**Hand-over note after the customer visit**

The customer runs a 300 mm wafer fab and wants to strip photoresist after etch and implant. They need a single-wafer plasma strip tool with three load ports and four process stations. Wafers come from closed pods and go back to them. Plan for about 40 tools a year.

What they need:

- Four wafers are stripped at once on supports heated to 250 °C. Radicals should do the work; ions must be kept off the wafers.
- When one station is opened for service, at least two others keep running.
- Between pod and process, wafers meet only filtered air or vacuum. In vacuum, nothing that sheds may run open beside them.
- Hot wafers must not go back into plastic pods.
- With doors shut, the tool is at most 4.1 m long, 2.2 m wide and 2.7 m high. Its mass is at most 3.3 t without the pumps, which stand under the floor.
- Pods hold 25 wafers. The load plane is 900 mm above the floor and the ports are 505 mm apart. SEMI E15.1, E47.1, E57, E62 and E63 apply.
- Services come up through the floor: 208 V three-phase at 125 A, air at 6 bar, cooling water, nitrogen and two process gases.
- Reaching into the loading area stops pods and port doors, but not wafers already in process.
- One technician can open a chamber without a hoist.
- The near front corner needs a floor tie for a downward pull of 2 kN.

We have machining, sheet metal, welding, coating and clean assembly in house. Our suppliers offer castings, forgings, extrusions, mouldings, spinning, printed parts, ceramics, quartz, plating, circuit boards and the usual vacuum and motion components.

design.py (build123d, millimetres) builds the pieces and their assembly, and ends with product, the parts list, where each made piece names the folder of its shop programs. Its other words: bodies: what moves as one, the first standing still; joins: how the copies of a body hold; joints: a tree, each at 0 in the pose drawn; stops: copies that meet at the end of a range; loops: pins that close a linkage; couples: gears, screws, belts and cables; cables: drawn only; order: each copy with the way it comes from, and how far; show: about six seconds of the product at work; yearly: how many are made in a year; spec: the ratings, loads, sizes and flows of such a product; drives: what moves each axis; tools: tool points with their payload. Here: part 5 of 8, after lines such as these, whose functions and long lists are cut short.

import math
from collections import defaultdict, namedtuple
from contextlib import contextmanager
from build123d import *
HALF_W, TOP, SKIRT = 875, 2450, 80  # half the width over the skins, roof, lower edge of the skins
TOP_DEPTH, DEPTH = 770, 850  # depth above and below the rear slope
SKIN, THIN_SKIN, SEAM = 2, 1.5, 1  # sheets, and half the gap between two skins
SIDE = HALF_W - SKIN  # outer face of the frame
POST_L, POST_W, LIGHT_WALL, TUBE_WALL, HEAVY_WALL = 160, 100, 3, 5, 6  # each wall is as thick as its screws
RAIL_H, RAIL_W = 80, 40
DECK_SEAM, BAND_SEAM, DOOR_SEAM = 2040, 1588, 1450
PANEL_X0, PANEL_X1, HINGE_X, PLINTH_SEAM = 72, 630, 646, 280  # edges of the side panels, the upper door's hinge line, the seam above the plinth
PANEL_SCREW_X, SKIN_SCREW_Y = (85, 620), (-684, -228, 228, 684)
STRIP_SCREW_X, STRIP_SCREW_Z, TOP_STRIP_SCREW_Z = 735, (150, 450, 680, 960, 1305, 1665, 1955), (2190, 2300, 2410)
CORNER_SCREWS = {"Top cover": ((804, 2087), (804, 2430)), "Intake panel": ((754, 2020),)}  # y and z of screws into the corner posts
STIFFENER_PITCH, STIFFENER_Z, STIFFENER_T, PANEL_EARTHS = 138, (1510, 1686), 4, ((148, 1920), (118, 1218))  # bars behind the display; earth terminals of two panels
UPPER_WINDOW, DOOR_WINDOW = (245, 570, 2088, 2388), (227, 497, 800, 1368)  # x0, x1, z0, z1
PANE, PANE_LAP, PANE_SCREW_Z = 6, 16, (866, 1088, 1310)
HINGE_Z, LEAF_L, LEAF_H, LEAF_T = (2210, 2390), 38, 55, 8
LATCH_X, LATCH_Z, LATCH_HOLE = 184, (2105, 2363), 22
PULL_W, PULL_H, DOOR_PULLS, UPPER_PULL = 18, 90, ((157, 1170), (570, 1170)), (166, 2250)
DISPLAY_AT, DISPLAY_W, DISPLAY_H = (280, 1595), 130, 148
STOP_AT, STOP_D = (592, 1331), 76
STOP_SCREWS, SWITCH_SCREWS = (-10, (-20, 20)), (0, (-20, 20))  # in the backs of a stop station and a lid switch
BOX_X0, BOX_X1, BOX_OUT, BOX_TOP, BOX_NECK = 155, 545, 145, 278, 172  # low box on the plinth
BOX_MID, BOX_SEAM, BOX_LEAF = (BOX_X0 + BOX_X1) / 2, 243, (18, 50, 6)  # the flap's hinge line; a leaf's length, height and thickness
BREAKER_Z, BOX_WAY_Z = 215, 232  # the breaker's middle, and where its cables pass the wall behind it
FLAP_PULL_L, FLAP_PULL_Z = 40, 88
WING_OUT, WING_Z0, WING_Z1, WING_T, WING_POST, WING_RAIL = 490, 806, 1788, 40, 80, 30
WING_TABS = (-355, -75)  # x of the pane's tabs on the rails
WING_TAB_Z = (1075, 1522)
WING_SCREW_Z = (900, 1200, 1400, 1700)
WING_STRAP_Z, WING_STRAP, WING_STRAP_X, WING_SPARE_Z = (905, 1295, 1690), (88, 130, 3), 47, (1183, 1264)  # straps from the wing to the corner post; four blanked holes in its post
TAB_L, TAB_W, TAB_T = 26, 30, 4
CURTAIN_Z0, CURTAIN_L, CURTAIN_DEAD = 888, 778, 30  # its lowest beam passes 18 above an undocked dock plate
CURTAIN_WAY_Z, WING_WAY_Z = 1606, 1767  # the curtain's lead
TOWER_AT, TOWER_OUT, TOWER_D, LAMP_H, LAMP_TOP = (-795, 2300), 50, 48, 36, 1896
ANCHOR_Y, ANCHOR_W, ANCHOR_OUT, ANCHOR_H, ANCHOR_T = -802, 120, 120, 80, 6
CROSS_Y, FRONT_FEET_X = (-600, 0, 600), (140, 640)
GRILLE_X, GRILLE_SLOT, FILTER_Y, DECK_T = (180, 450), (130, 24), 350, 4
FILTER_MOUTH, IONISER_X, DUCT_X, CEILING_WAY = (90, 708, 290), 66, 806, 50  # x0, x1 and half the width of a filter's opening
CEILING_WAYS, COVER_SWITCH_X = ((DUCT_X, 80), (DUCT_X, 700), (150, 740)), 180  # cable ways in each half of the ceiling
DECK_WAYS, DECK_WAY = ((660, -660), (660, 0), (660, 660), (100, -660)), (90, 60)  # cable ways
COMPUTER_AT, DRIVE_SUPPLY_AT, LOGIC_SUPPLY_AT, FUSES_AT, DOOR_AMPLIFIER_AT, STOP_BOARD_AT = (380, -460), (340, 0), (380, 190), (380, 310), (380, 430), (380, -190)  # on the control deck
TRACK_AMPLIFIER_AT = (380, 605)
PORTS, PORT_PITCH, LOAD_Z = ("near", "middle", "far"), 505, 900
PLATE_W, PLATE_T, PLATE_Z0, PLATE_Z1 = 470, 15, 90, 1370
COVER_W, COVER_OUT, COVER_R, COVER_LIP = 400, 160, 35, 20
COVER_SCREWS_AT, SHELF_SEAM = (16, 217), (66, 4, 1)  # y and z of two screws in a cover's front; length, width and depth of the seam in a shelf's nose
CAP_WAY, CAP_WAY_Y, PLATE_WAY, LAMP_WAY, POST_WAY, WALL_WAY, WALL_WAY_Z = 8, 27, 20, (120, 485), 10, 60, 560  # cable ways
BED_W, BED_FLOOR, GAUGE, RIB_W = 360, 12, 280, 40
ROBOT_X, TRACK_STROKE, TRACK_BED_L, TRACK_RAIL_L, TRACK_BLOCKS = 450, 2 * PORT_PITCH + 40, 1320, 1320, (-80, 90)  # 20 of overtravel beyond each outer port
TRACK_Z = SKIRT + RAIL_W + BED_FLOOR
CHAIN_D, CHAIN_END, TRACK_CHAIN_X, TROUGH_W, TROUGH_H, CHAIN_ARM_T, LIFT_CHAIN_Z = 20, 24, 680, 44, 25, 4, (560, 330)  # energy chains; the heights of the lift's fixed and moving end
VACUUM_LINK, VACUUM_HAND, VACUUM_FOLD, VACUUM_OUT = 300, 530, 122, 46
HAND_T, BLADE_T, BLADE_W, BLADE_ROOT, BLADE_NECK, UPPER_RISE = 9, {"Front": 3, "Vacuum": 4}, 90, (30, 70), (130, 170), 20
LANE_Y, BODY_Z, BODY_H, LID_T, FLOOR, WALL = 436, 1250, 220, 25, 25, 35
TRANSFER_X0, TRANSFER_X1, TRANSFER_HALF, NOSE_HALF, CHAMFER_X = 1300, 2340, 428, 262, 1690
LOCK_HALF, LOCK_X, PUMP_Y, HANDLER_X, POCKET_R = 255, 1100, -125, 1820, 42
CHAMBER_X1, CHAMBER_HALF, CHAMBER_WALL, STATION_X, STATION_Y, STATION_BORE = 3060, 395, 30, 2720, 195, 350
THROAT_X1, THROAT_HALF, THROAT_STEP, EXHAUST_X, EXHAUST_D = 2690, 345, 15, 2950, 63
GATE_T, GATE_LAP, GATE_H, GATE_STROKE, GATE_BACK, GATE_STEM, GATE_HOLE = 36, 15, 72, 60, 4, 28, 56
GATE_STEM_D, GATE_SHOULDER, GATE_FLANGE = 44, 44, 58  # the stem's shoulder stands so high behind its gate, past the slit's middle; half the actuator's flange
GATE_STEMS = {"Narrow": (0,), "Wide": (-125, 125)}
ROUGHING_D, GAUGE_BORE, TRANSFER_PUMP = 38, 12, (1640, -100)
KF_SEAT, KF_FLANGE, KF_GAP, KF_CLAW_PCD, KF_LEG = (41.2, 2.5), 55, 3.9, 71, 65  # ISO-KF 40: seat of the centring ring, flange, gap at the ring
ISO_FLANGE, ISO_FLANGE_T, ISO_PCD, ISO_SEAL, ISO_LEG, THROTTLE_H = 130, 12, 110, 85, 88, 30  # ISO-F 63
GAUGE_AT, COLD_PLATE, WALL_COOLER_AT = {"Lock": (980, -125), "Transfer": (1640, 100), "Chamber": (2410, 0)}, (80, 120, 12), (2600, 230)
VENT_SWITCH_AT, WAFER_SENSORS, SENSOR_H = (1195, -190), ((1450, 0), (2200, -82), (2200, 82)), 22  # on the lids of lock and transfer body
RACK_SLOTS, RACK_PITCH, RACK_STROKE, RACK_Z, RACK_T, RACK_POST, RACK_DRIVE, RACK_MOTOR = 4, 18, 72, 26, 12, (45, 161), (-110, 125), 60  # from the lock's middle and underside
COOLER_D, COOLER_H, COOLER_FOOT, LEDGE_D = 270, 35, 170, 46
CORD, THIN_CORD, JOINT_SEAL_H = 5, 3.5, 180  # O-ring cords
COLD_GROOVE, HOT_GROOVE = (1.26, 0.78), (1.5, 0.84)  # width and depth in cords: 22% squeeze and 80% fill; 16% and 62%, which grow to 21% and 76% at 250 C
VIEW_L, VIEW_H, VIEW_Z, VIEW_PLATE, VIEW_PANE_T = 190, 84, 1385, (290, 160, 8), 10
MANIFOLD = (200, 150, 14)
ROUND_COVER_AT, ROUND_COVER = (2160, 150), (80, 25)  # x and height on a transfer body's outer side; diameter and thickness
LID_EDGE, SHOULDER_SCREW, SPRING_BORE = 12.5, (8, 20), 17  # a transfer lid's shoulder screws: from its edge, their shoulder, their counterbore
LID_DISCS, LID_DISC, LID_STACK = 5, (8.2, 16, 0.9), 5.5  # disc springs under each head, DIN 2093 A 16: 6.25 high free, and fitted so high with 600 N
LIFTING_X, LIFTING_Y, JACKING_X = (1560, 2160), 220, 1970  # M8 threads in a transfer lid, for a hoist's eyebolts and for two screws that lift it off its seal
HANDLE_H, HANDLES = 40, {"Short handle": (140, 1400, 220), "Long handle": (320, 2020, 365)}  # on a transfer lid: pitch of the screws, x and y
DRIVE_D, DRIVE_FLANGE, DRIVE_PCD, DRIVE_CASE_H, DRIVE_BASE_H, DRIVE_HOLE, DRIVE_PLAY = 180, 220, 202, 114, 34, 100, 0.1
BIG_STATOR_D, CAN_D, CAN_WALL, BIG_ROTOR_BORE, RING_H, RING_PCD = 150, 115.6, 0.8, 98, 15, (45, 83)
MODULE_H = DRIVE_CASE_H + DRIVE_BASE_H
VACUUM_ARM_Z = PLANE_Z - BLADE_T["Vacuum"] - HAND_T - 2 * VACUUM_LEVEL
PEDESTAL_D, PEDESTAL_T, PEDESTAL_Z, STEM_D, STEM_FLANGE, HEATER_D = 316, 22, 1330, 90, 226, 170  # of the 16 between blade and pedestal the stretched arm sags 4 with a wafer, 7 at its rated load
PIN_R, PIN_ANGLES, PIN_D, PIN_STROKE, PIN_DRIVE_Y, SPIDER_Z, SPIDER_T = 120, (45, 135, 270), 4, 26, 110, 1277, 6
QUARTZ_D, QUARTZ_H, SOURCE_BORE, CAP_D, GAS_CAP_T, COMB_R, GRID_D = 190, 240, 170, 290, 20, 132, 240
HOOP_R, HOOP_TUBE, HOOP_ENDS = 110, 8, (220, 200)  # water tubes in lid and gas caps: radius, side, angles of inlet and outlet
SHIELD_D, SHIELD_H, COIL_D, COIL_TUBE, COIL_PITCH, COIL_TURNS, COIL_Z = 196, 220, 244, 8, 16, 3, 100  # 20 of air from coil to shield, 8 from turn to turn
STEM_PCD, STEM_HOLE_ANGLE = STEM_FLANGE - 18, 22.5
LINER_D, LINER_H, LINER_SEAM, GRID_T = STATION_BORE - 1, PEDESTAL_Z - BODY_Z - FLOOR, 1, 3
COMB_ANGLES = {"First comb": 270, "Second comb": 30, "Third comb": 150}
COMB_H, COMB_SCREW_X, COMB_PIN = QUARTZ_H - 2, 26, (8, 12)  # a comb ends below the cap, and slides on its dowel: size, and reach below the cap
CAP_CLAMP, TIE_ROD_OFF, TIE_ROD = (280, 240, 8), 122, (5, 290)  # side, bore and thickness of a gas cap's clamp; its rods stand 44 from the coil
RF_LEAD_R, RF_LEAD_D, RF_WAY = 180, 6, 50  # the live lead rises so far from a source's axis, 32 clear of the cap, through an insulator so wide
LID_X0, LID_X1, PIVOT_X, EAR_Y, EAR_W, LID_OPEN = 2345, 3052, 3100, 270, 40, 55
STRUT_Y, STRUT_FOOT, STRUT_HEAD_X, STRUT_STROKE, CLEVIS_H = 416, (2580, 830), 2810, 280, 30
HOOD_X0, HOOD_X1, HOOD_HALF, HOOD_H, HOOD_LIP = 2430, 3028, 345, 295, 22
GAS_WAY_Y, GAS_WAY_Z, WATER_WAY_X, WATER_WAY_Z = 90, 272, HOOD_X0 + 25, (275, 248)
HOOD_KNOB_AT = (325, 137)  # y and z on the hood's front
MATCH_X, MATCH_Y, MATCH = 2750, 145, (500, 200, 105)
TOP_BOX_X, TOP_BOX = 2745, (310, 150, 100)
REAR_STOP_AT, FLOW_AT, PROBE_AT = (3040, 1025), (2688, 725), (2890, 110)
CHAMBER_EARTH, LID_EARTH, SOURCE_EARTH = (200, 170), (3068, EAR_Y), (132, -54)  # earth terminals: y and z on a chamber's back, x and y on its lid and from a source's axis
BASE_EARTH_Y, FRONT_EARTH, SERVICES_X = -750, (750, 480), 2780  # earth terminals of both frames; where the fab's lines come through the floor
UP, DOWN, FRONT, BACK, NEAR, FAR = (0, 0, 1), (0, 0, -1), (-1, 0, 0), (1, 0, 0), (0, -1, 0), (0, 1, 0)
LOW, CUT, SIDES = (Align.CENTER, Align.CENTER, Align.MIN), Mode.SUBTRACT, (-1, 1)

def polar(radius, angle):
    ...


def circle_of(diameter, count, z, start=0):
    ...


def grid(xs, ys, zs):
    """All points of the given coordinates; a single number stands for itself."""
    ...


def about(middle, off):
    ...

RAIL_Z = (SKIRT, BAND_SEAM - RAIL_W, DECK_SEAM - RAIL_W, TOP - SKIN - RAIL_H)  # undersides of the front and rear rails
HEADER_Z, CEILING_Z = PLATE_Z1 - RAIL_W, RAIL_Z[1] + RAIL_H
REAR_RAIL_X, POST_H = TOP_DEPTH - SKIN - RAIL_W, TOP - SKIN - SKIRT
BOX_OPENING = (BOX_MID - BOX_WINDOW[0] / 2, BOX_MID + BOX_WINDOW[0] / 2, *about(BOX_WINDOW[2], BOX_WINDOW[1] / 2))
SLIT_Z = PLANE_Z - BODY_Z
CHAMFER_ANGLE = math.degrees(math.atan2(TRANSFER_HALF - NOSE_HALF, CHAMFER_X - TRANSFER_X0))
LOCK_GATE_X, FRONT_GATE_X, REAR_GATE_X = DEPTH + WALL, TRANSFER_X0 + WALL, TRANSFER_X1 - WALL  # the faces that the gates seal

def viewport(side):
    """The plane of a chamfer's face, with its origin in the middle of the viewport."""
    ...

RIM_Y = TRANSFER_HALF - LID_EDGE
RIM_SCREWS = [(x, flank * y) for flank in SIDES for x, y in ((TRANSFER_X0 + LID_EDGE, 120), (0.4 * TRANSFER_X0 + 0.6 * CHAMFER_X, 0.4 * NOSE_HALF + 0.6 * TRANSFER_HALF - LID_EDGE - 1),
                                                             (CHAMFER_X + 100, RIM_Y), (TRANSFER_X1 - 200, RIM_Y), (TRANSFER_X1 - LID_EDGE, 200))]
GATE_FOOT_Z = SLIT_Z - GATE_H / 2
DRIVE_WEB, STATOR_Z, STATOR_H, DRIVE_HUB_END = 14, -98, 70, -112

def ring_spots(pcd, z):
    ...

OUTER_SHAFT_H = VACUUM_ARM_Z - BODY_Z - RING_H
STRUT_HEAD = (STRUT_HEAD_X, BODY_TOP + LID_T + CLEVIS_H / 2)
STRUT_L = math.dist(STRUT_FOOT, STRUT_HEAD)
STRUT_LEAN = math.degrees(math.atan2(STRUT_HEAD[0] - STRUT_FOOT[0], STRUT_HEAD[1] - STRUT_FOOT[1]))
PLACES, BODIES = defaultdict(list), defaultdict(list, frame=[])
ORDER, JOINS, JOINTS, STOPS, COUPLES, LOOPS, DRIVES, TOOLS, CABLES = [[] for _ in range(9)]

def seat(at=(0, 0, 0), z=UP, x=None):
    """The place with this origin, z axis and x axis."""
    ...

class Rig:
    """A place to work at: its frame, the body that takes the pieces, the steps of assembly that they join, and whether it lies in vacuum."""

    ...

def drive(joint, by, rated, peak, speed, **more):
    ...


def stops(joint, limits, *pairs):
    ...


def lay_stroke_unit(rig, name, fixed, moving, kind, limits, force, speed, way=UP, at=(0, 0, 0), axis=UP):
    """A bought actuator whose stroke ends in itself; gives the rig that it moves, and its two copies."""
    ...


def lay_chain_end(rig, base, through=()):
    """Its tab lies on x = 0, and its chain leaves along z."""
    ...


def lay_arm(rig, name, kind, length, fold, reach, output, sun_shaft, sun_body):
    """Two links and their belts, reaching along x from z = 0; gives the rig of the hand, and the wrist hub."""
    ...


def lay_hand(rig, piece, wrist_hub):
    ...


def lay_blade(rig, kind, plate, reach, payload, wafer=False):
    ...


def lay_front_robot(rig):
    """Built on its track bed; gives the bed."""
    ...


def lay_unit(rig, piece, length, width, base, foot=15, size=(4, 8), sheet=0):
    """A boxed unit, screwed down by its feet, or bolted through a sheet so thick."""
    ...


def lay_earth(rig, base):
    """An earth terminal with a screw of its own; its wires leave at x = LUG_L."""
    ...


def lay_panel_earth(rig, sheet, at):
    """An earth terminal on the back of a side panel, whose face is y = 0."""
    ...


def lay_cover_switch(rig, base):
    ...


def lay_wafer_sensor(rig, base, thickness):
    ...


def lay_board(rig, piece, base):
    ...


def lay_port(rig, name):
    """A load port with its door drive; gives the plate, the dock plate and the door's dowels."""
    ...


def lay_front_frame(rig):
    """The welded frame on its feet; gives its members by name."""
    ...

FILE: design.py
def lay_controls(rig, tubes):
    """Ceiling, fan filters and ioniser above the robot, and the control deck above them."""
    on_rails, halves, filters = (RAIL_W / 2, REAR_RAIL_X + RAIL_W / 2), [], []
    for side in SIDES:
        half = rig.at(Pos(0, 0, CEILING_Z + SKIN / 2) * Rot(90 - 90 * side, 0, 0))
        halves.append(half.put("Ceiling", way=[(0, 0, side * 5), (0, -170, 0), (-900, 0, 0)]))
    for side, half in zip(SIDES, halves):
        over = rig.at(Pos(0, 0, CEILING_Z + SKIN))
        over.put_all("Ceiling bush", [Pos(x, side * y, 0) for x, y in CEILING_WAYS], travel=20, press=half)
        filters.append(over.put("Fan filter", Pos(0, side * FILTER_Y, 0), [(0, 0, 4), (-900, 0, 0)]))
        for x, rails in zip(on_rails, (tubes["front rails"], tubes["rear rails"])):
            over.screw((5, 12), DOWN, grid(x, about(side * FILTER_Y, 280), 3), [filters[-1], half], rails[1])
        lay_wafer_sensor(over.at(seat((DUCT_X, side * LANE_Y, 0), UP, FAR)), half, SKIN)
    below = rig.at(seat((IONISER_X, 0, CEILING_Z), DOWN, FAR))
    bar = below.put("Ioniser", way=[(0, 0, 200), (0, 900, 0)])
    for side, half, unit in zip(SIDES, halves, filters):
        below.screw((4, 12), DOWN, [(side * 607.5, 0, 3)], [bar, half], unit, then=[(0, 0, 183), (0, 900, 0)])
    for side, up in ((-1, 1), (-1, -1), (1, 1)):  # behind the display panel, the service panel and the far panel
        lay_cover_switch(rig.at(seat((COVER_SWITCH_X, side * (SIDE - 15), DOOR_SEAM + up * RAIL_W / 2), (0, 0, up), (side * up, 0, 0))), tubes["side rails", side][1])
    level = rig.at(Pos(0, 0, RAIL_Z[2] + RAIL_H))
    with level.aside("control deck", [(0, 0, 10), (-900, 0, 0)]) as bench:
        deck, top = bench.put("Control deck"), bench.at(Pos(0, 0, DECK_T))
        top.put_all("Deck bush", [Pos(*at) for at in DECK_WAYS], press=deck)
        for piece, (x, y), length, width in (("Computer", COMPUTER_AT, 400, 300), ("Drive supply", DRIVE_SUPPLY_AT, 480, 210), ("Logic supply", LOGIC_SUPPLY_AT, 280, 130),
                                             ("Fuse block", FUSES_AT, 280, 80), ("Door amplifier", DOOR_AMPLIFIER_AT, 200, 130), ("Track amplifier", TRACK_AMPLIFIER_AT, 200, 90)):
            lay_unit(top.at(Pos(x, y, 0)), piece, length, width, deck)
        lay_board(top.at(Pos(*STOP_BOARD_AT, 0)), "Stop board", deck)
    for x, rails in zip(on_rails, (tubes["front rails"], tubes["rear rails"])):
        level.button((5, 10), DOWN, grid(x, (-500, 500), DECK_T), deck, rails[2])


def lay_stop_station(rig, sheet):
    """An emergency stop, screwed on from behind the sheet whose face is z = 0; its button is drawn out and has no joint."""
    guard, _ = rig.step([rig.place("Stop guard"), rig.place("Stop button")])
    rig.screw((4, 12), UP, grid(*STOP_SCREWS, -SKIN), sheet, guard)


def bolt_pane(rig, sheet, glass, opening, xs, zs=()):
    """Screws round a window, at these x above and below it and at these z beside it; the sheet's face is y = 0."""
    (x0, x1, z0, z1), out = opening, PANE_LAP / 2
    rig.bolt((3, 12), FAR, grid(xs, 0, (z0 - out, z1 + out)) + grid((x0 - out, x1 + out), 0, zs), [sheet, glass], SKIN + PANE, "Button screw")


def lay_low_box(rig, sheet):
    """The controls' breaker, behind a flap that its friction hinges hold wherever it is left."""
    rig.put("Wall bush", seat((BOX_MID, SKIN, BREAKER_Z), FAR), FAR, press=sheet)
    lay_unit(rig.at(seat((BOX_MID, 0, BREAKER_Z), NEAR)), "Control breaker", 150, 60, sheet, 12, sheet=SKIN)
    with rig.aside("low box", NEAR) as bench:
        hood = bench.put("Box hood")
        cheeks = [bench.put("Box cheek", Pos(x, 0, 0), way, weld=hood) for x, way in ((BOX_X0, FRONT), (BOX_X1 - SKIN, BACK))]
        tabs = {x: bench.put("Box tab", Pos(x, -SKIN, 0), way, weld=cheek) for x, way, cheek in zip((BOX_X0 - 12, BOX_X1 + 12), (FRONT, BACK), cheeks)}
    for x, tab in tabs.items():
        rig.bolt((4, 10), FAR, grid(x, -SKIN, (BOX_NECK + 18, BOX_TOP - 18)), [tab, sheet], 2 * SKIN, "Button screw")
    rig.bolt((4, 10), NEAR, grid((BOX_X0 + 40, BOX_X1 - 40), SKIN, BOX_TOP - 16), [sheet, hood], 2 * SKIN, "Button screw")
    thick, leaves = BOX_LEAF[2], []
    line, pins = -BOX_OUT - thick, about(BOX_MID, 120)
    swung, joint = rig.joint("box flap", "hinge", (pins[0], line, BOX_SEAM), FRONT, (0, 160)), JOINTS[-1]
    with swung.aside("box flap", NEAR) as bench:
        flap = bench.put("Box flap", Pos(0, -BOX_OUT, 0))
        window = bench.put("Box window", Pos(0, SKIN - BOX_OUT, 0), FAR)
        bolt_pane(bench.at(Pos(0, -BOX_OUT, 0)), flap, window, BOX_OPENING, about(BOX_MID, 50))
        face = bench.at(seat((BOX_MID, -BOX_OUT, FLAP_PULL_Z), NEAR))
        face.button((3, 8), UP, grid(about(0, FLAP_PULL_L / 2 - 6), 0, -SKIN), flap, face.put("Flap pull"))
        for x in pins:
            place = seat((x, line, BOX_SEAM), FRONT, UP)
            joint["holds_by"] = leaf, wing = bench.step([bench.on("frame").place("Box hinge leaf", place), bench.place("Box hinge flap", place)], NEAR)
            bench.bolt((3, 20), FAR, grid(about(x, 17), line, BOX_SEAM - 12), [wing, flap, window], thick + SKIN + PANE, "Button screw")
            leaves.append(leaf)
    for x, leaf in zip(pins, leaves):
        rig.bolt((3, 12), FAR, grid(about(x, 17), line, BOX_SEAM + 12), [leaf, hood], thick + SKIN, "Button screw", [(0, 25, -5), (0, 0, -300)])
    stops("box flap", (0,), (flap, cheeks[0]))


def screw_side_skin(rig, tubes, side, sheet, heights, xs=PANEL_SCREW_X):
    for x in xs:
        rig.button((5, 10), (0, -side, 0), grid(x, side * HALF_W, heights), sheet, tubes["front" if x < POST_W else "rear", side])

def lay_side_panels(rig, tubes):
    near = rig.at(Pos(0, -HALF_W, 0))
    screw_side_skin(rig, tubes, 1, rig.put("Far panel", Pos(0, SIDE, 0), FAR), (150, 900, 1650, 2380))
    with near.aside("display panel", NEAR) as bench:
        sheet, screen = bench.put("Display panel"), bench.at(Pos(DISPLAY_AT[0], 0, DISPLAY_AT[1]))
        case, _ = screen.step([screen.place("Display"), screen.place("Display glass")], NEAR)
        screen.screw((4, 8), NEAR, grid((-50, 50), SKIN, 0), sheet, case)
        for z in STIFFENER_Z:
            bar = bench.put("Panel stiffener", Pos(DISPLAY_AT[0], SKIN, z), FAR)
            bench.button((4, 10), FAR, grid((DISPLAY_AT[0], *about(DISPLAY_AT[0], STIFFENER_PITCH)), 0, z), sheet, bar)
        lay_panel_earth(bench, sheet, PANEL_EARTHS[0])
    for x, heights in zip(PANEL_SCREW_X, ((DOOR_SEAM + 15, DECK_SEAM - 23), (1520, 1915))):
        screw_side_skin(rig, tubes, -1, sheet, heights, [x])
    with near.aside("plinth", NEAR) as bench:
        sheet = bench.put("Plinth")
        lay_low_box(bench, sheet)
    screw_side_skin(rig, tubes, -1, sheet, (126, 250))
    with near.aside("service panel", NEAR) as bench:
        sheet = bench.put("Service panel")
        bolt_pane(bench, sheet, bench.put("Service window", Pos(0, SKIN, 0), FAR), DOOR_WINDOW, (DOOR_WINDOW[0] + 60, DOOR_WINDOW[1] - 60), PANE_SCREW_Z)
        bench.put_all("Pull cup", [Pos(x, SKIN, z) for x, z in DOOR_PULLS], FAR, glue=sheet)
        lay_stop_station(bench.at(seat((STOP_AT[0], 0, STOP_AT[1]), NEAR)), sheet)
        lay_panel_earth(bench, sheet, PANEL_EARTHS[1])
    screw_side_skin(rig, tubes, -1, sheet, (311, 852, 1240))


def lay_upper_door(rig, tubes):
    """The strips behind both sides, and the door of the control bay with its two quarter-turn latches."""
    near, strips, knobs, latches = rig.at(Pos(0, -HALF_W, 0)), {}, [], {"latch " + name: 90 for name in ("low", "high")}
    for side, y in ((-1, -HALF_W), (1, SIDE)):
        lower, strips[side] = [rig.put(piece, Pos(0, y, 0), (0, side, 0)) for piece in ("Rear strip", "Top strip")]
        screw_side_skin(rig, tubes, side, lower, STRIP_SCREW_Z, [STRIP_SCREW_X])
        screw_side_skin(rig, tubes, side, lower, DECK_SEAM - 14, (680, 715))
        screw_side_skin(rig, tubes, side, strips[side], TOP_STRIP_SCREW_Z, [STRIP_SCREW_X])
    swung = near.joint("upper door", "hinge", (HINGE_X, -LEAF_T, HINGE_Z[0]), UP, (0, 172), after=latches, holds_by="hand")
    with swung.aside("upper door", NEAR) as bench:
        door, leaves = bench.put("Upper door"), []
        bolt_pane(bench, door, bench.put("Upper window", Pos(0, SKIN, 0), FAR), UPPER_WINDOW, (UPPER_WINDOW[0] + 70, UPPER_WINDOW[1] - 70))
        bench.put("Pull cup", Pos(UPPER_PULL[0], SKIN, UPPER_PULL[1]), FAR, glue=door)
        for z in HINGE_Z:
            pin = bench.at(Pos(HINGE_X, -LEAF_T, z))
            leaf, flap = pin.step([pin.on("frame").place("Hinge leaf"), pin.place("Hinge flap")], NEAR)
            pin.bolt((4, 16), FAR, grid(-24, 0, (-16, 16)), [flap, door], LEAF_T + SKIN, "Button screw")
            leaves.append(leaf)
        for name, z, way in zip(latches, LATCH_Z, (DOWN, UP)):
            latch = bench.at(seat((LATCH_X, 0, z), NEAR, way))
            turned_rig = latch.joint(name, "hinge", limits=(0, 90))
            unit = latch.step([latch.place("Latch barrel"), turned_rig.place("Latch knob")])
            JOINTS[-1]["holds_by"] = unit
            stops(name, (0, 90), unit)
            latch.put("Latch nut", Pos(0, 0, -SKIN), DOWN)
            knobs.append((Rig(latch.frame, name, rig.steps), unit[1]))
    for latch, knob in knobs:
        latch.screw((5, 12), UP, [(0, 0, -46)], latch.put("Latch cam", Pos(0, 0, -42), DOWN), knob)
    for z, leaf in zip(HINGE_Z, leaves):
        near.button((4, 16), FAR, grid(HINGE_X + 24, -LEAF_T, about(z, 16)), [leaf, strips[-1]], tubes["rear", -1])
        for at in grid(HINGE_X - 24.5, SKIN, about(z, 16)):  # room for the door's nuts
            near.bore(12, FAR, at, TUBE_WALL + 1, tubes["rear", -1])


def lay_front_skins(rig, tubes):
    front, rear = tubes["front rails"], tubes["rear rails"]
    top_row = RAIL_Z[3] + RAIL_H / 2
    for piece, rows in (("Fascia", ((PLATE_Z1 + 20, front[4]), (BAND_SEAM - 20, front[1]))), ("Intake panel", ((BAND_SEAM + 20, front[1]), (DECK_SEAM - 20, front[2]))),
                        ("Top cover", ((DECK_SEAM + 20, front[2]), (top_row, front[3])))):
        sheet = rig.put(piece, way=FRONT)
        for z, rail in rows:
            rig.button((5, 10), BACK, grid(-SKIN, SKIN_SCREW_Y, z), sheet, rail)
        for side in SIDES:
            for y, z in CORNER_SCREWS.get(piece, ()):
                rig.button((5, 10), BACK, [(-SKIN, side * y, z)], sheet, tubes["front", side])
    mount = rig.at(Pos(-SKIN, *TOWER_AT))
    lamps = [mount.place(colour + " lamp", Pos(-TOWER_OUT, 0, LAMP_TOP - TOWER_AT[1] - k * LAMP_H)) for k, colour in enumerate(("Amber", "Green", "Red"), 1)]
    tower = mount.step([mount.place("Tower"), *lamps], FRONT)[0]
    mount.screw((5, 20), BACK, [(-12, -16, -24), (-12, 16, 24)], [tower, sheet], tubes["front", -1], sunk=TOWER_OUT)
    rig.bore(POST_WAY, BACK, (0, *TOWER_AT), POST_W, tubes["front", -1])
    rig.put("Post bush", seat((POST_W, *TOWER_AT), BACK), BACK, POST_W + 5, press=tubes["front", -1])
    roof = rig.put("Roof", Pos(0, 0, TOP))
    for x, rail in ((RAIL_W / 2, front[3]), (REAR_RAIL_X + RAIL_W / 2, rear[3])):
        rig.button((5, 10), DOWN, grid(x, SKIN_SCREW_Y, TOP), roof, rail)
    walls = []
    for side in SIDES:
        lane = rig.at(Pos(0, side * LANE_Y, 0))
        walls.append(lane.put("Rear wall", way=BACK))
        lane.put("Wall bush", seat((DEPTH, 0, WALL_WAY_Z), BACK), BACK, press=walls[-1])
        lane.button((5, 10), FRONT, grid(TOP_DEPTH, (-250, 250), top_row), walls[-1], rear[3])
        lane.button((5, 10), UP, grid(REAR_RAIL_X + RAIL_W / 2, (-250, 250), SKIRT - SKIN), walls[-1], rear[0])
    return walls


def lay_wing(rig, side, front_post):
    """A guard with a clear pane; y = 0 is its middle plane."""
    root_x, post_x = -WING_T, WING_POST - WING_OUT
    with rig.aside(f"wing {side}", FRONT) as bench:
        root = bench.put("Wing root", Pos(root_x / 2, 0, WING_Z0))
        rails = bench.put_all("Wing rail", [seat((post_x, 0, z), BACK) for z in (WING_Z0 + WING_RAIL / 2, WING_Z1 - WING_RAIL / 2)], FRONT, weld=root)
        upright = bench.put("Wing post" if side < 0 else "Far wing post", Pos(post_x - WING_POST / 2, 0, WING_Z0), FRONT, weld=rails)
        off, tabs = -side * (PANE + TAB_T) / 2, []
        spots = [(x, WING_Z0 + WING_RAIL, UP, rails[0]) for x in WING_TABS] + [(x, WING_Z1 - WING_RAIL, DOWN, rails[1]) for x in WING_TABS]
        for x, z, way, member in spots + [(post_x, z, BACK, upright) for z in WING_TAB_Z] + [(root_x, z, FRONT, root) for z in WING_TAB_Z]:
            place = Plane((x, off, z), way, Vector(way).cross(Vector(FAR))).location
            tabs.append((bench.put("Pane tab", place, (0, side, 0), weld=member), (x + 16 * way[0], side * PANE / 2, z + 16 * way[2])))
        outer = side * (WING_T + WING_STRAP[2]) / 2
        straps = bench.put_all("Wing strap", [Pos(0, outer, z) for z in WING_STRAP_Z], (0, side, 0), weld=root)
        bench.button((4, 10), (0, -side, 0), grid(about(post_x - WING_POST / 2, 12), side * WING_T / 2, WING_SPARE_Z), [], upright)
        bench.put("Tube bush", seat((post_x - LIGHT_WALL, 0, WING_WAY_Z), FRONT), [(-20, 0, 0), (0, 0, 100)], press=upright)
        bench.put("Wing cap", Pos(post_x - WING_POST / 2, 0, WING_Z1), press=upright)
        curtain = bench.put("Light curtain", Pos(post_x - WING_POST / 2, -side * WING_T / 2, CURTAIN_Z0) * Rot(0, 0, 90 + 90 * side), (0, -side, 0))
        bench.screw((3, 16), (0, side, 0), grid(post_x - WING_POST / 2, -side * (WING_T / 2 + 9.5), (CURTAIN_Z0 + 20, CURTAIN_Z0 + CURTAIN_L - 20)), curtain, upright, sunk=4.5)
    rig.screw((6, 16), BACK, grid(-LIGHT_WALL, 0, WING_SCREW_Z), root, front_post, sunk=WING_T - LIGHT_WALL)
    for strap, z in zip(straps, WING_STRAP_Z):
        rig.button((5, 10), (0, -side, 0), grid(WING_STRAP_X, side * (WING_T / 2 + WING_STRAP[2]), about(z, 52)), strap, front_post)
    rig.bore(POST_WAY, BACK, (root_x, 0, WING_WAY_Z), WING_T + POST_W, root, front_post)
    rig.bore(POST_WAY, BACK, (post_x - WING_POST / 2, 0, WING_WAY_Z), WING_POST, upright)
    rig.bore(POST_WAY + 2, (0, -side, 0), (post_x - WING_POST / 2, 0, CURTAIN_WAY_Z), WING_T, upright)
    rig.put("Wing bush", seat((POST_W, 0, WING_WAY_Z), BACK), BACK, POST_W + WING_T + 5, press=front_post)
    glass = rig.put("Wing pane", Pos((root_x + post_x) / 2, 0, (WING_Z0 + WING_Z1) / 2), (0, side, 0))
    for tab, at in tabs:
        rig.button((4, 10), (0, -side, 0), [at], glass, tab)


def lay_anchor(rig, front_post):
    with rig.aside("anchor", FRONT) as bench:
        angle = bench.put("Anchor")
        for side in SIDES:
            bench.put("Anchor gusset", Pos(0, side * (ANCHOR_W - ANCHOR_T) / 2, 0), (0, side, 0), weld=angle)
    rig.screw((6, 16), BACK, grid(-ANCHOR_T, (-42, -14, 14, 42), ANCHOR_H - 20), angle, front_post)


def lay_front_module(rig):
    """Everything but the side skins; gives the frame's members, the rear walls, and what the pods stand on."""
    tubes, docks = lay_front_frame(rig), {}
    lay_earth(rig.at(seat((*FRONT_EARTH, SKIRT + RAIL_H), UP, FAR)), tubes["rear rails"][0])
    lay_upper_door(rig, tubes)
    channel = rig.at(Pos(TRACK_CHAIN_X, 0, SKIRT + RAIL_W))
    trough = channel.put("Chain trough", way=[(0, 0, 60), (900, 0, 0)])
    channel.button((5, 10), DOWN, [(0, CROSS_Y[0] - 20, SKIN)], trough, tubes["cross"][0])
    lay_chain_end(channel.at(seat((0, 0, SKIN), NEAR, UP)), tubes["cross"][1], [trough])
    with rig.aside("front robot", [(0, 0, 60), (900, 0, 0)]) as bench:
        bed = lay_front_robot(bench)
    for tube_copy, y in zip(tubes["cross"], CROSS_Y):
        rig.screw((6, 20), DOWN, grid(about(ROBOT_X, BED_W / 2 - 8), y, TRACK_Z), bed, tube_copy)
    lay_controls(rig, tubes)
    uprights = (tubes["front", -1], *tubes["struts"], tubes["front", 1])
    for k, name in enumerate(PORTS):
        port = rig.at(Pos(0, (k - 1) * PORT_PITCH, 0))
        with port.aside("port " + name, FRONT) as bench:
            plate, *docks[name] = lay_port(bench, name)
        for side, upright in zip(SIDES, uprights[k:]):
            port.screw((6, 16), BACK, grid(6.5 - PLATE_T, side * (PLATE_W / 2 - 10), (250, 760, 1300)), plate, upright, sunk=6.5)
        with port.aside("cover " + name, FRONT) as bench:
            cover = bench.put("Port cover", Pos(0, 0, SKIRT))
            bench.bolt((3, 8), BACK, grid(-COVER_OUT, about(0, COVER_SCREWS_AT[0]), COVER_SCREWS_AT[1]), cover, THIN_SKIN, "Button screw")
        port.button((4, 10), BACK, grid(-PLATE_T - THIN_SKIN, about(0, COVER_W / 2 + 11), (360, 680)), cover, plate)
    walls = lay_front_skins(rig, tubes)
    for side in SIDES:
        lay_wing(rig.at(Pos(0, side * (SIDE - WING_T / 2), 0)), side, tubes["front", side])
    lay_anchor(rig.at(Pos(0, ANCHOR_Y, SKIRT)), tubes["front", -1])
    return tubes, walls, docks


def lay_gate(rig, name, kind, body):
    """A slit valve on the wall x = 0, inside the room toward +x: it draws back off its seat, and only then goes down. A wide gate rides on two actuators."""
    back, at, units = name + " back", (GATE_STEM, GATE_STEMS[kind][0], -55), []
    lowered = rig.joint(name, "slide", at, DOWN, (0, GATE_STROKE), after={back: GATE_BACK})
    moved = lowered.joint(back, "slide", at, BACK, (0, GATE_BACK))
    for y in GATE_STEMS[kind]:
        units.append(rig.step([part.place(piece, Pos(GATE_STEM, y, 0)) for part, piece in ((rig, "Gate cylinder"), (lowered, "Gate piston"), (moved, "Gate stem"))], DOWN))
        rig.screw((6, 25), UP, grid(about(GATE_STEM, GATE_FLANGE - 10), about(y, GATE_FLANGE - 10), -12), units[-1][0], body)
    for joint, pair, stroke, force, speed in ((name, units[0][:2], GATE_STROKE, 1700, 60), (back, units[0][1:], GATE_BACK, 4500, 20)):
        stops(joint, (0, stroke), pair)
        drive(joint, pair, force * len(units), force * len(units), speed)
    with moved.at(Pos(0, 0, SLIT_Z)).aside(name, [(3, 0, 0), (0, 0, 200)]) as bench:
        plate = bench.put(kind + " gate")
        bench.put(kind + " gate seal", seat(z=FRONT, x=NEAR), FRONT, snap=plate)
    rig.steps[-1]["aside"] = {stem: rig.way((GATE_BACK, 0, 0)) for *_, stem in units}  # the stems are drawn back for it
    for y, (*_, stem) in zip(GATE_STEMS[kind], units):
        moved.inside().screw((6, 25), DOWN, grid(GATE_T / 2, about(y, 9), GATE_FOOT_Z + 15), plate, stem, sunk=GATE_H - 15)


def lay_under(rig, piece, body, size, half, flange):
    """A unit whose flange screws to a body's underside."""
    unit = rig.put(piece, way=DOWN)
    rig.screw(size, UP, grid(about(0, half[0]), about(0, half[1]), -flange), unit, body)


def lay_cold_plate(rig, body):
    lay_under(rig, "Cold plate", body, (5, 20), (COLD_PLATE[0] / 2 - 8, COLD_PLATE[1] / 2 - 8), COLD_PLATE[2])


def lay_roughing_valve(rig, body):
    rig.put("Centring ring", way=DOWN)
    valve = rig.put("Roughing valve", way=DOWN)
    for angle in range(45, 360, 90):
        spoke = rig.at(Rot(0, 0, angle))
        spoke.screw((6, 25), UP, [(KF_CLAW_PCD / 2, 0, -14)], spoke.put("Flange claw", way=[(16, 0, 0), (0, 0, -200)], clamp=valve), body)


def lay_exhaust(rig, side, body):
    """Each chamber has a throttle of its own, and under it a valve that shuts it off; its outlet looks toward the other lane."""
    rig.put("Exhaust seal", Pos(0, 0, 0.28 * CORD), DOWN)
    throttle = rig.put("Throttle", way=DOWN)
    rig.put("Exhaust seal", Pos(0, 0, 0.28 * CORD - THROTTLE_H), DOWN)
    valve = rig.put("Chamber valve", Pos(0, 0, -THROTTLE_H) * Rot(0, 0, 90 + 90 * side), DOWN)
    rig.screw((8, 55), UP, circle_of(ISO_PCD, 4, -THROTTLE_H - ISO_FLANGE_T, 45), [valve, throttle], body)


def lay_lift(rig, name, case_piece, stem_piece, stroke, force, speed, body):
    """A lift under a body's floor; gives its stem."""
    _, case, stem = lay_stroke_unit(rig, name, case_piece, stem_piece, "slide", (0, stroke), force, speed, DOWN)
    rig.screw((5, 20), UP, grid((-21, 21), (-21, 21), -10), case, body)
    return stem


def lay_rack(rig, name, body):
    """A lock holds four wafers, two going in and two coming out; the rig stands in its middle."""
    inner = rig.inside()
    inner.screw((6, 25), DOWN, circle_of(COOLER_FOOT - 20, 4, FLOOR + 15), inner.put("Cooling plate", Pos(0, 0, FLOOR)), body, sunk=COOLER_H - 15)
    stem = lay_lift(rig.at(Pos(*RACK_DRIVE, 0)), name, "Rack drive", "Rack stem", RACK_STROKE, 150, 30, body)
    lifted = inner.on(name).at(Pos(0, 0, RACK_Z))
    with lifted.aside(name) as bench:
        ring = bench.put("Rack ring")
        for x, y, z in grid(about(0, RACK_POST[0]), about(0, RACK_POST[1]), RACK_T):
            bench.screw((5, 25), UP, [(x, y, 5.5)], ring, bench.put("Rack post", Pos(x, y, z)), sunk=5.5)
    lifted.screw((5, 25), DOWN, [(*RACK_DRIVE, RACK_T - 5)], ring, stem, sunk=5)


def lay_station(rig, name, body):
    """A heated pedestal with its three lift pins."""
    ram = lay_lift(rig.at(Pos(0, PIN_DRIVE_Y, 0)), name, "Pin cylinder", "Pin stem", PIN_STROKE, 110, 20, body)
    lifted = rig.inside().on(name).at(Pos(0, 0, SPIDER_Z - BODY_Z))
    with lifted.aside(name) as bench:
        spider = bench.put("Pin spider")
        bench.put_all("Lift pin", [Pos(*polar(PIN_R, a), SPIDER_T) for a in PIN_ANGLES])
    lifted.screw((5, 25), DOWN, [(0, PIN_DRIVE_Y, SPIDER_T)], spider, ram)
    top = PEDESTAL_Z - BODY_Z
    with rig.inside().aside("pedestal under " + name) as bench:
        stem = bench.put("Heater stem", Pos(0, 0, FLOOR))
        bench.put("Stem seal", Pos(0, 0, FLOOR + 0.28 * THIN_CORD), DOWN)
        bench.put("Pedestal seal", Pos(0, 0, top - (HOT_GROOVE[1] - 0.5) * THIN_CORD))
        bench.put("Heater", Pos(0, 0, top))
        pedestal = bench.put("Pedestal", Pos(0, 0, top))
        bench.screw((5, 25), UP, circle_of(STEM_PCD, 8, top - 12, STEM_HOLE_ANGLE), stem, pedestal)
    rig.screw((6, 40), UP, circle_of(50, 3, 0, 90), body, stem)
    rig.put("Liner", Pos(0, 0, FLOOR), rests=body)


def lay_drive_module(rig, name, shaft_piece, flange, angle, above):
    """One direct-drive motor under the copy above, its rotor drawn at this angle; the shaft's flange is so thick. Gives its base, its shaft, and its stator and rotor."""
    with rig.aside(name + " module", DOWN) as bench:
        case, spun = bench.put("Drive case"), bench.inside().on(name).at(Rot(0, 0, angle))
        outer, _ = bench.step([bench.place("Roller outer ring"), spun.place("Roller inner ring")])
        bench.inside().screw((4, 20), DOWN, ring_spots(RING_PCD[1], RING_H - 4.4), outer, case, sunk=4.4)
        shaft = spun.put(shaft_piece, Pos(0, 0, RING_H))
        spun.screw((4, 12), DOWN, ring_spots(RING_PCD[0], RING_H + 7), shaft, sunk=flange - 7)
        with spun.aside(name + " rotor", DOWN) as wheel:
            carrier = wheel.put("Rotor hub")
            rotor = wheel.put("Torque rotor", Pos(0, 0, STATOR_Z), DOWN, glue=carrier)
            wheel.put("Vacuum encoder ring", Pos(0, 0, STATOR_Z - 10), DOWN, glue=carrier)
        spun.screw((4, 20), UP, ring_spots(RING_PCD[0], -DRIVE_WEB), carrier)
        can = bench.put("Vacuum can", way=DOWN, glue=case)
        stator = bench.put("Torque stator", Pos(0, 0, STATOR_Z), DOWN, glue=case)
        bench.put("Drive seal", Pos(0, 0, -0.28 * THIN_CORD))
    rig.screw((6, 20), UP, circle_of(DRIVE_PCD, 6, -10, 30), case, above)
    with rig.aside(name + " base", DOWN) as bench:
        base = bench.put("Drive base", glue=can)
        bench.put("Feedthrough", seat((DRIVE_FLANGE / 2, 0, -DRIVE_CASE_H - 17), FRONT), BACK, glue=base)
        reader = bench.put("Vacuum encoder reader", Pos(0, 0, -DRIVE_CASE_H - 4))
        bench.inside().screw((3, 12), UP, grid(44, (-7, 7), -DRIVE_CASE_H - 8), base, reader)
    rig.screw((5, 25), UP, circle_of((DRIVE_D + BIG_STATOR_D) / 2, 4, -DRIVE_CASE_H - 16, 45), base, case, sunk=DRIVE_BASE_H - 16)
    return base, shaft, (stator, rotor)


def lay_handler(rig, name, body):
    """The lower motor turns the sun pulley, the upper one the upper arm: together they swing the arm, apart they stretch it."""
    swing, reach, level = "swing " + name, "stretch " + name, VACUUM_ARM_Z - BODY_Z
    rig.joint(swing, "hinge", (0, 0, RING_H / 2 - MODULE_H), UP, (-90, 270)).joint(reach, "hinge", (0, 0, level - 3.5), DOWN, (0, VACUUM_FOLD - VACUUM_OUT))
    base, outer, upper_motor = lay_drive_module(rig, reach, "Outer shaft", OUTER_SHAFT_H, VACUUM_FOLD, body)
    base, inner, lower_motor = lay_drive_module(rig.at(Pos(0, 0, -MODULE_H)), swing, "Inner shaft", 7, 0, base)
    with rig.at(Pos(0, 0, -2 * MODULE_H)).aside(swing + " cap", DOWN) as bench:
        cap = bench.put("Drive cap")
        bench.put("Drive seal", Pos(0, 0, -0.28 * THIN_CORD))
    rig.screw((6, 20), UP, circle_of(DRIVE_PCD, 6, -2 * MODULE_H - 10, 30), cap, base)
    rig.step([rig.on(reach).place("Hybrid bearing 6804 outer", Pos(0, 0, level - 7), press=outer), rig.on(swing).place("Hybrid bearing 6804 inner", Pos(0, 0, level - 7), press=inner)])
    drive(swing, lower_motor, 25, 60, 120)
    drive(reach, upper_motor, 25, 60, 120, **{"with": swing})
    wrist, wheel = lay_arm(rig.inside().at(Pos(0, 0, level)), name, "Vacuum", VACUUM_LINK, VACUUM_FOLD, reach, outer, inner, swing)
    lay_blade(wrist.at(Pos(0, 0, HAND_T)), "Vacuum", lay_hand(wrist, "Vacuum hand", wheel), VACUUM_HAND, 0.5, wafer=name == "near")


def lay_service_flange(rig, body):
    flange = rig.put("Service flange")
    rig.screw((6, 25), DOWN, grid((-75, 0, 75), (-52, 0, 52), MANIFOLD[2]), flange, body)


def lay_shoulder_screws(rig, spots, base):
    """Their shoulders stand on the base's top, z = 0."""
    rig.holes((6, 11), DOWN, [(*at, 0) for at in spots], [], base)
    rig.put_all("Shoulder screw", [Pos(*at, 0) for at in spots], travel=45)


def lay_source(rig, lid):
    """Quartz tube, screen and coil between the lid and a gas cap."""
    plate = rig.put("Grid", Pos(0, 0, -LID_T), DOWN)
    rig.inside().button((4, 10), UP, circle_of(GRID_D - 12, 6, -LID_T - GRID_T), plate, lid)
    rig.put("Cooling hoop", Rot(0, 0, HOOP_ENDS[0]), glue=lid)
    lay_earth(rig.at(seat((*SOURCE_EARTH, 0), UP, FAR)), lid)
    for piece, angle in COMB_ANGLES.items():
        spoke = rig.at(Rot(0, 0, angle) * Pos(COMB_R, 0, 0))
        spoke.put(piece, way=[(15, 0, 0), (0, 0, 300)])
        lay_shoulder_screws(spoke, [(COMB_SCREW_X, 0)], lid)
        if piece == "First comb":
            rig.put("Coil", Pos(0, 0, COIL_Z), [(0, 20, 0), (0, 0, 300)])
    rig.put("Tube seal", Pos(0, 0, -0.28 * THIN_CORD))
    rig.put("Quartz tube")
    rig.put("Shield", rests=lid)  # the combs and the cap shut it in, and a riveted strap earths it
    with rig.at(Pos(0, 0, QUARTZ_H)).aside(f"gas cap {len(PLACES['Gas cap']) + 1}") as bench:
        cap = bench.put("Gas cap")
        bench.put("Cooling hoop", Pos(0, 0, GAS_CAP_T) * Rot(0, 0, HOOP_ENDS[0]), glue=cap)
        bench.put("Tube seal", Pos(0, 0, 0.28 * THIN_CORD), DOWN)
        bench.screw((4, 12), DOWN, grid((-14, 14), 0, GAS_CAP_T + 6), bench.put("Gas gland", Pos(0, 0, GAS_CAP_T)), cap)
        bench.put_all("Dowel 8x30", [Pos(*polar(COMB_R, angle), -COMB_PIN[1]) for angle in COMB_ANGLES.values()], DOWN, 25, press=cap)
    clamp, rods = rig.put("Cap clamp", Pos(0, 0, QUARTZ_H + GAS_CAP_T)), grid(about(0, TIE_ROD_OFF), about(0, TIE_ROD_OFF), TIE_ROD[1] - 12)
    rig.holes(TIE_ROD, DOWN, rods, clamp, lid)
    rig.put_all("Threaded rod M5x290", [Pos(*at) for at in rods], travel=300)
    rig.put_all("Hex nut M5", [Pos(x, y, QUARTZ_H + GAS_CAP_T + CAP_CLAMP[2]) for x, y, _ in rods], travel=15)


def clevis_place(x, side, z):
    """Its foot looks toward the lane's middle."""
    return Pos(x, side * STRUT_Y, z) * Rot(0, 0, 90 + 90 * side)


def lay_clevis(rig, base):
    clevis = rig.put("Clevis")
    rig.screw((6, 40), DOWN, grid((-22, 13), 42, CLEVIS_H / 2), clevis, base)
    return clevis


def lay_lock_lid(rig, body):
    rig.put("Lock seal")
    lid, mount = rig.put("Lock lid"), rig.at(Pos(*VENT_SWITCH_AT, LID_T))
    rig.screw((6, 30), DOWN, grid((DEPTH + 40, TRANSFER_X0 - 40), about(0, LOCK_HALF - 10), LID_T - 7), lid, body, sunk=7)
    mount.bore(GAUGE_BORE, DOWN, (0, 0, 0), LID_T, lid)
    mount.screw((4, 12), DOWN, grid((-48, 48), 0, 6), mount.put("Vent switch"), lid)


def lay_transfer_lid(rig, body):
    """It weighs 56 kg: a hoist lifts it by four eyebolts, and the handles guide it. The screws are tight on their shoulders, and only their springs hold it down."""
    rig.put("Transfer seal")
    lid, top = rig.put("Transfer lid"), rig.at(Pos(0, 0, LID_T))
    rig.put_all("Disc spring stack", [Pos(*at, SHOULDER_SCREW[1] - LID_STACK) for at in RIM_SCREWS], travel=20)
    lay_shoulder_screws(rig, RIM_SCREWS, body)
    top.holes((8, 11), DOWN, grid(LIFTING_X, about(0, LIFTING_Y), 0), [], lid)
    top.holes((8, LID_T), DOWN, grid(JACKING_X, about(0, RIM_Y), 0), [], lid)
    for piece, (pitch, x, y) in HANDLES.items():
        for flank in SIDES:
            grip = top.at(Pos(x, flank * y, 0) * Rot(0, 0, flank * CHAMFER_ANGLE * (x < CHAMFER_X)))
            grip.screw((6, 20), DOWN, grid(about(0, pitch / 2), 0, 10), grip.put(piece), lid, sunk=HANDLE_H - 10)
    for at in WAFER_SENSORS:
        lay_wafer_sensor(top.at(Pos(*at, 0)), lid, LID_T)

def lay_lane(rig, name, side):
    """Lock, transfer body and chamber with all that is in and on them but the hood; side is its outer one. Gives the bodies, the lid and its clevises."""
    outward, middle = (0, side, 0), BODY_H / 2
    transfer = rig.put("Transfer body")
    lay_handler(rig.at(Pos(HANDLER_X, 0, 0)), name, transfer)
    lay_gate(rig.at(Pos(FRONT_GATE_X, 0, 0)), "transfer gate " + name, "Narrow", transfer)
    lay_gate(rig.at(Pos(REAR_GATE_X, 0, 0) * Rot(0, 0, 180)), "chamber gate " + name, "Wide", transfer)
    for flank in SIDES:
        window = rig.at(viewport(flank).location)
        window.put("Viewport seal")
        stack = [window.put("Viewport pane"), window.put("Viewport frame", Pos(0, 0, VIEW_PANE_T))]
        window.screw((6, 30), DOWN, grid((-130, 0, 130), (-67, 67), VIEW_PANE_T + VIEW_PLATE[2]), stack, transfer)
    lay_service_flange(rig.at(seat((CHAMFER_X + 200, side * TRANSFER_HALF, middle + 20), outward)), transfer)
    boss = rig.at(seat((ROUND_COVER_AT[0], side * TRANSFER_HALF, ROUND_COVER_AT[1]), outward))
    boss.screw((6, 30), DOWN, circle_of(ROUND_COVER[0] - 20, 4, ROUND_COVER[1] - 7, 45), boss.put("Round cover"), transfer, sunk=7)
    rig.put("Narrow joint seal", seat((TRANSFER_X0, 0, middle), FRONT, NEAR), FRONT)
    lock = rig.put("Lock body", way=FRONT)
    rig.inside().screw((8, 50), BACK, grid(TRANSFER_X0 - WALL, (-150, 150), (45, 180)), lock, transfer)
    lay_gate(rig.at(Pos(LOCK_GATE_X, 0, 0)), "lock gate " + name, "Narrow", lock)
    lay_rack(rig.at(Pos(LOCK_X, 0, 0)), "rack " + name, lock)
    for body, at in ((lock, (LOCK_X, PUMP_Y)), (transfer, TRANSFER_PUMP)):
        lay_roughing_valve(rig.at(Pos(*at)), body)
    lay_cold_plate(rig.at(Pos(LOCK_X, 0, 0)), lock)
    lay_service_flange(rig.at(seat((TRANSFER_X0 - 150, side * LOCK_HALF, middle + 20), outward)), lock)
    rig.put("Wide joint seal", seat((TRANSFER_X1, 0, middle), BACK, FAR), BACK)
    chamber = rig.put("Chamber body", way=BACK)
    rig.inside().screw((8, 50), FRONT, grid(TRANSFER_X1 + CHAMBER_WALL, (-260, 0, 260), (60, 180)), chamber, transfer)
    for flank, label in zip(SIDES, "ab"):
        lay_station(rig.at(Pos(STATION_X, flank * STATION_Y, 0)), f"pins {name} {label}", chamber)
    for place in (seat((STATION_X, 0, 0), UP, FAR), *[Pos(WALL_COOLER_AT[0], y, 0) for y in about(0, WALL_COOLER_AT[1])], seat((CHAMBER_X1, 0, middle), FRONT, UP)):
        lay_cold_plate(rig.at(place), chamber)
    lay_exhaust(rig.at(Pos(EXHAUST_X, 0, 0)), side, chamber)
    for body, at in zip((lock, transfer, chamber), GAUGE_AT.values()):
        lay_under(rig.at(Pos(*at)), "Vacuum gauge", body, (4, 16), (16, 16), 8)
    lay_earth(rig.at(seat((CHAMBER_X1, *CHAMBER_EARTH), BACK, DOWN)), chamber)
    top = rig.at(Pos(0, 0, BODY_H))
    lay_lock_lid(top, lock)
    lay_transfer_lid(top, transfer)
    top.put("Chamber seal", press=chamber)  # stretched onto the groove's inner wall
    swung = rig.at(Pos(0, 0, BODY_H + LID_T)).joint("lid " + name, "hinge", (PIVOT_X, EAR_Y, -LID_T / 2), FAR, (0, LID_OPEN))
    with swung.aside("lid " + name) as bench:
        lid = bench.put("Chamber lid")
        for flank in SIDES:
            lay_source(bench.at(Pos(STATION_X, flank * STATION_Y, 0) * Rot(0, 0, 90 - 90 * flank)), lid)
        clevises = [lay_clevis(bench.at(clevis_place(STRUT_HEAD_X, flank, CLEVIS_H / 2)), lid) for flank in SIDES]
        lay_earth(bench.at(Pos(*LID_EARTH)), lid)
        lay_cover_switch(bench.at(seat((HOOD_X1 - SKIN - 17, 0, 0), UP, NEAR)), lid)
    for flank in SIDES:
        pivot = rig.at(Pos(PIVOT_X, flank * (EAR_Y + EAR_W / 2 + 15.1), BODY_H + LID_T / 2))
        hinge = pivot.put("Lid hinge", way=BACK)
        pivot.screw((8, 55), FRONT, grid(-5, 0, (-30, -60)), hinge, chamber, sunk=25)
        pivot.put("Dowel 12x70", seat((0, flank * 15, 0), (0, -flank, 0)), (0, flank, 0), 75, press=hinge)
    return (lock, transfer, chamber), lid, clevises


def lay_struts(rig, name, feet, heads):
    """Two actuators raise a lid; the rig stands in the lane's middle, on the floor."""
    lid, units = "lid " + name, []
    for flank, label, foot, head in zip(SIDES, "ab", feet, heads):
        foot_place = clevis_place(STRUT_FOOT[0], flank, STRUT_FOOT[1])
        leaning = rig.at(Pos(STRUT_FOOT[0], flank * STRUT_Y, STRUT_FOOT[1]) * Rot(0, STRUT_LEAN, 0))
        case = leaning.joint(f"strut {name} {label}", "hinge", axis=FAR)
        ram = case.joint(f"ram {name} {label}", "slide", limits=(0, STRUT_STROKE))
        units.append(rig.step([case.place("Strut tube"), ram.place("Strut rod")], [(-flank * 70, 0, 0), leaning.way((0, 0, 1000))]))
        LOOPS.append({"between": [ram.body, lid], "at": leaning.point((0, 0, STRUT_L)), "axis": list(FAR)})
        for body, place, clevis in (("frame", foot_place, foot), (lid, clevis_place(STRUT_HEAD[0], flank, STRUT_HEAD[1]), head)):
            rig.on(body).at(place).put("Dowel 10x40", seat((0, -14, 0), FAR), FAR, 80, press=clevis)
    drive(lid, units[0], 850, 850, 2, brake=True)  # two struts of 1500 N on a lever of 0.28 m; one is named for both, and their self-locking screws are the brake


def lay_hood(rig, name, side, lid):
    """The screen over two sources, with their matching boxes and fans; z = 0 is the lid's top."""
    with rig.aside("hood " + name) as bench:
        hood = bench.put("Source hood")
        sides = {flank: bench.put("Hood side", Pos(0, flank * (HOOD_HALF - SKIN / 2), 0), (0, flank, 0), weld=hood) for flank in SIDES}
        bench.put_all("Hood bush", [seat((HOOD_X1, flank * GAS_WAY_Y, GAS_WAY_Z), BACK) for flank in SIDES], BACK, press=hood)
        mount = bench.at(seat((WATER_WAY_X, side * HOOD_HALF, sum(WATER_WAY_Z) / 2), (0, side, 0), (-side, 0, 0)))
        mount.bolt((4, 12), DOWN, grid((-16, 16), 0, 5), [mount.put("Water coupling"), sides[side]], 5 + SKIN)
        lay_unit(bench.at(seat((PROBE_AT[0], side * HOOD_HALF, PROBE_AT[1]), (0, side, 0))), "RF probe", 230, 90, sides[side], 12, sheet=SKIN)
        for flank in SIDES:
            face = bench.at(seat((HOOD_X0, flank * HOOD_KNOB_AT[0], HOOD_KNOB_AT[1]), FRONT))
            face.button((5, 10), UP, [(0, 0, -SKIN)], hood, face.put("Hood knob"))
            roof = bench.at(Pos(STATION_X + flank * RF_LEAD_R, flank * STATION_Y, HOOD_H))
            roof.bore(RF_WAY, DOWN, (0, 0, 0), SKIN, hood)
            roof.put("RF feedthrough", way=DOWN, press=hood)
            match = lay_unit(bench.at(Pos(MATCH_X, flank * MATCH_Y, HOOD_H)), "Match", *MATCH[:2], hood, sheet=SKIN)
            roof.bore(RF_WAY + 1, UP, (0, 0, 0), 20, match)
            top = bench.at(Pos(TOP_BOX_X, flank * MATCH_Y, HOOD_H + MATCH[2]))
            fan = top.put("Fan")
            top.screw((4, 45), DOWN, [(-52.5, -52.5, 38), (52.5, 52.5, 38)], fan, match)
            box = top.put("Fan box", Pos(0, 0, TOP_BOX[2]))
            top.button((4, 10), DOWN, grid(about(0, TOP_BOX[0] / 2 + 10), (-50, 50), THIN_SKIN), box, match)
    rig.button((5, 10), DOWN, grid((HOOD_X0 - 13, HOOD_X1 + 13), (-250, 0, 250), SKIN), hood, lid)
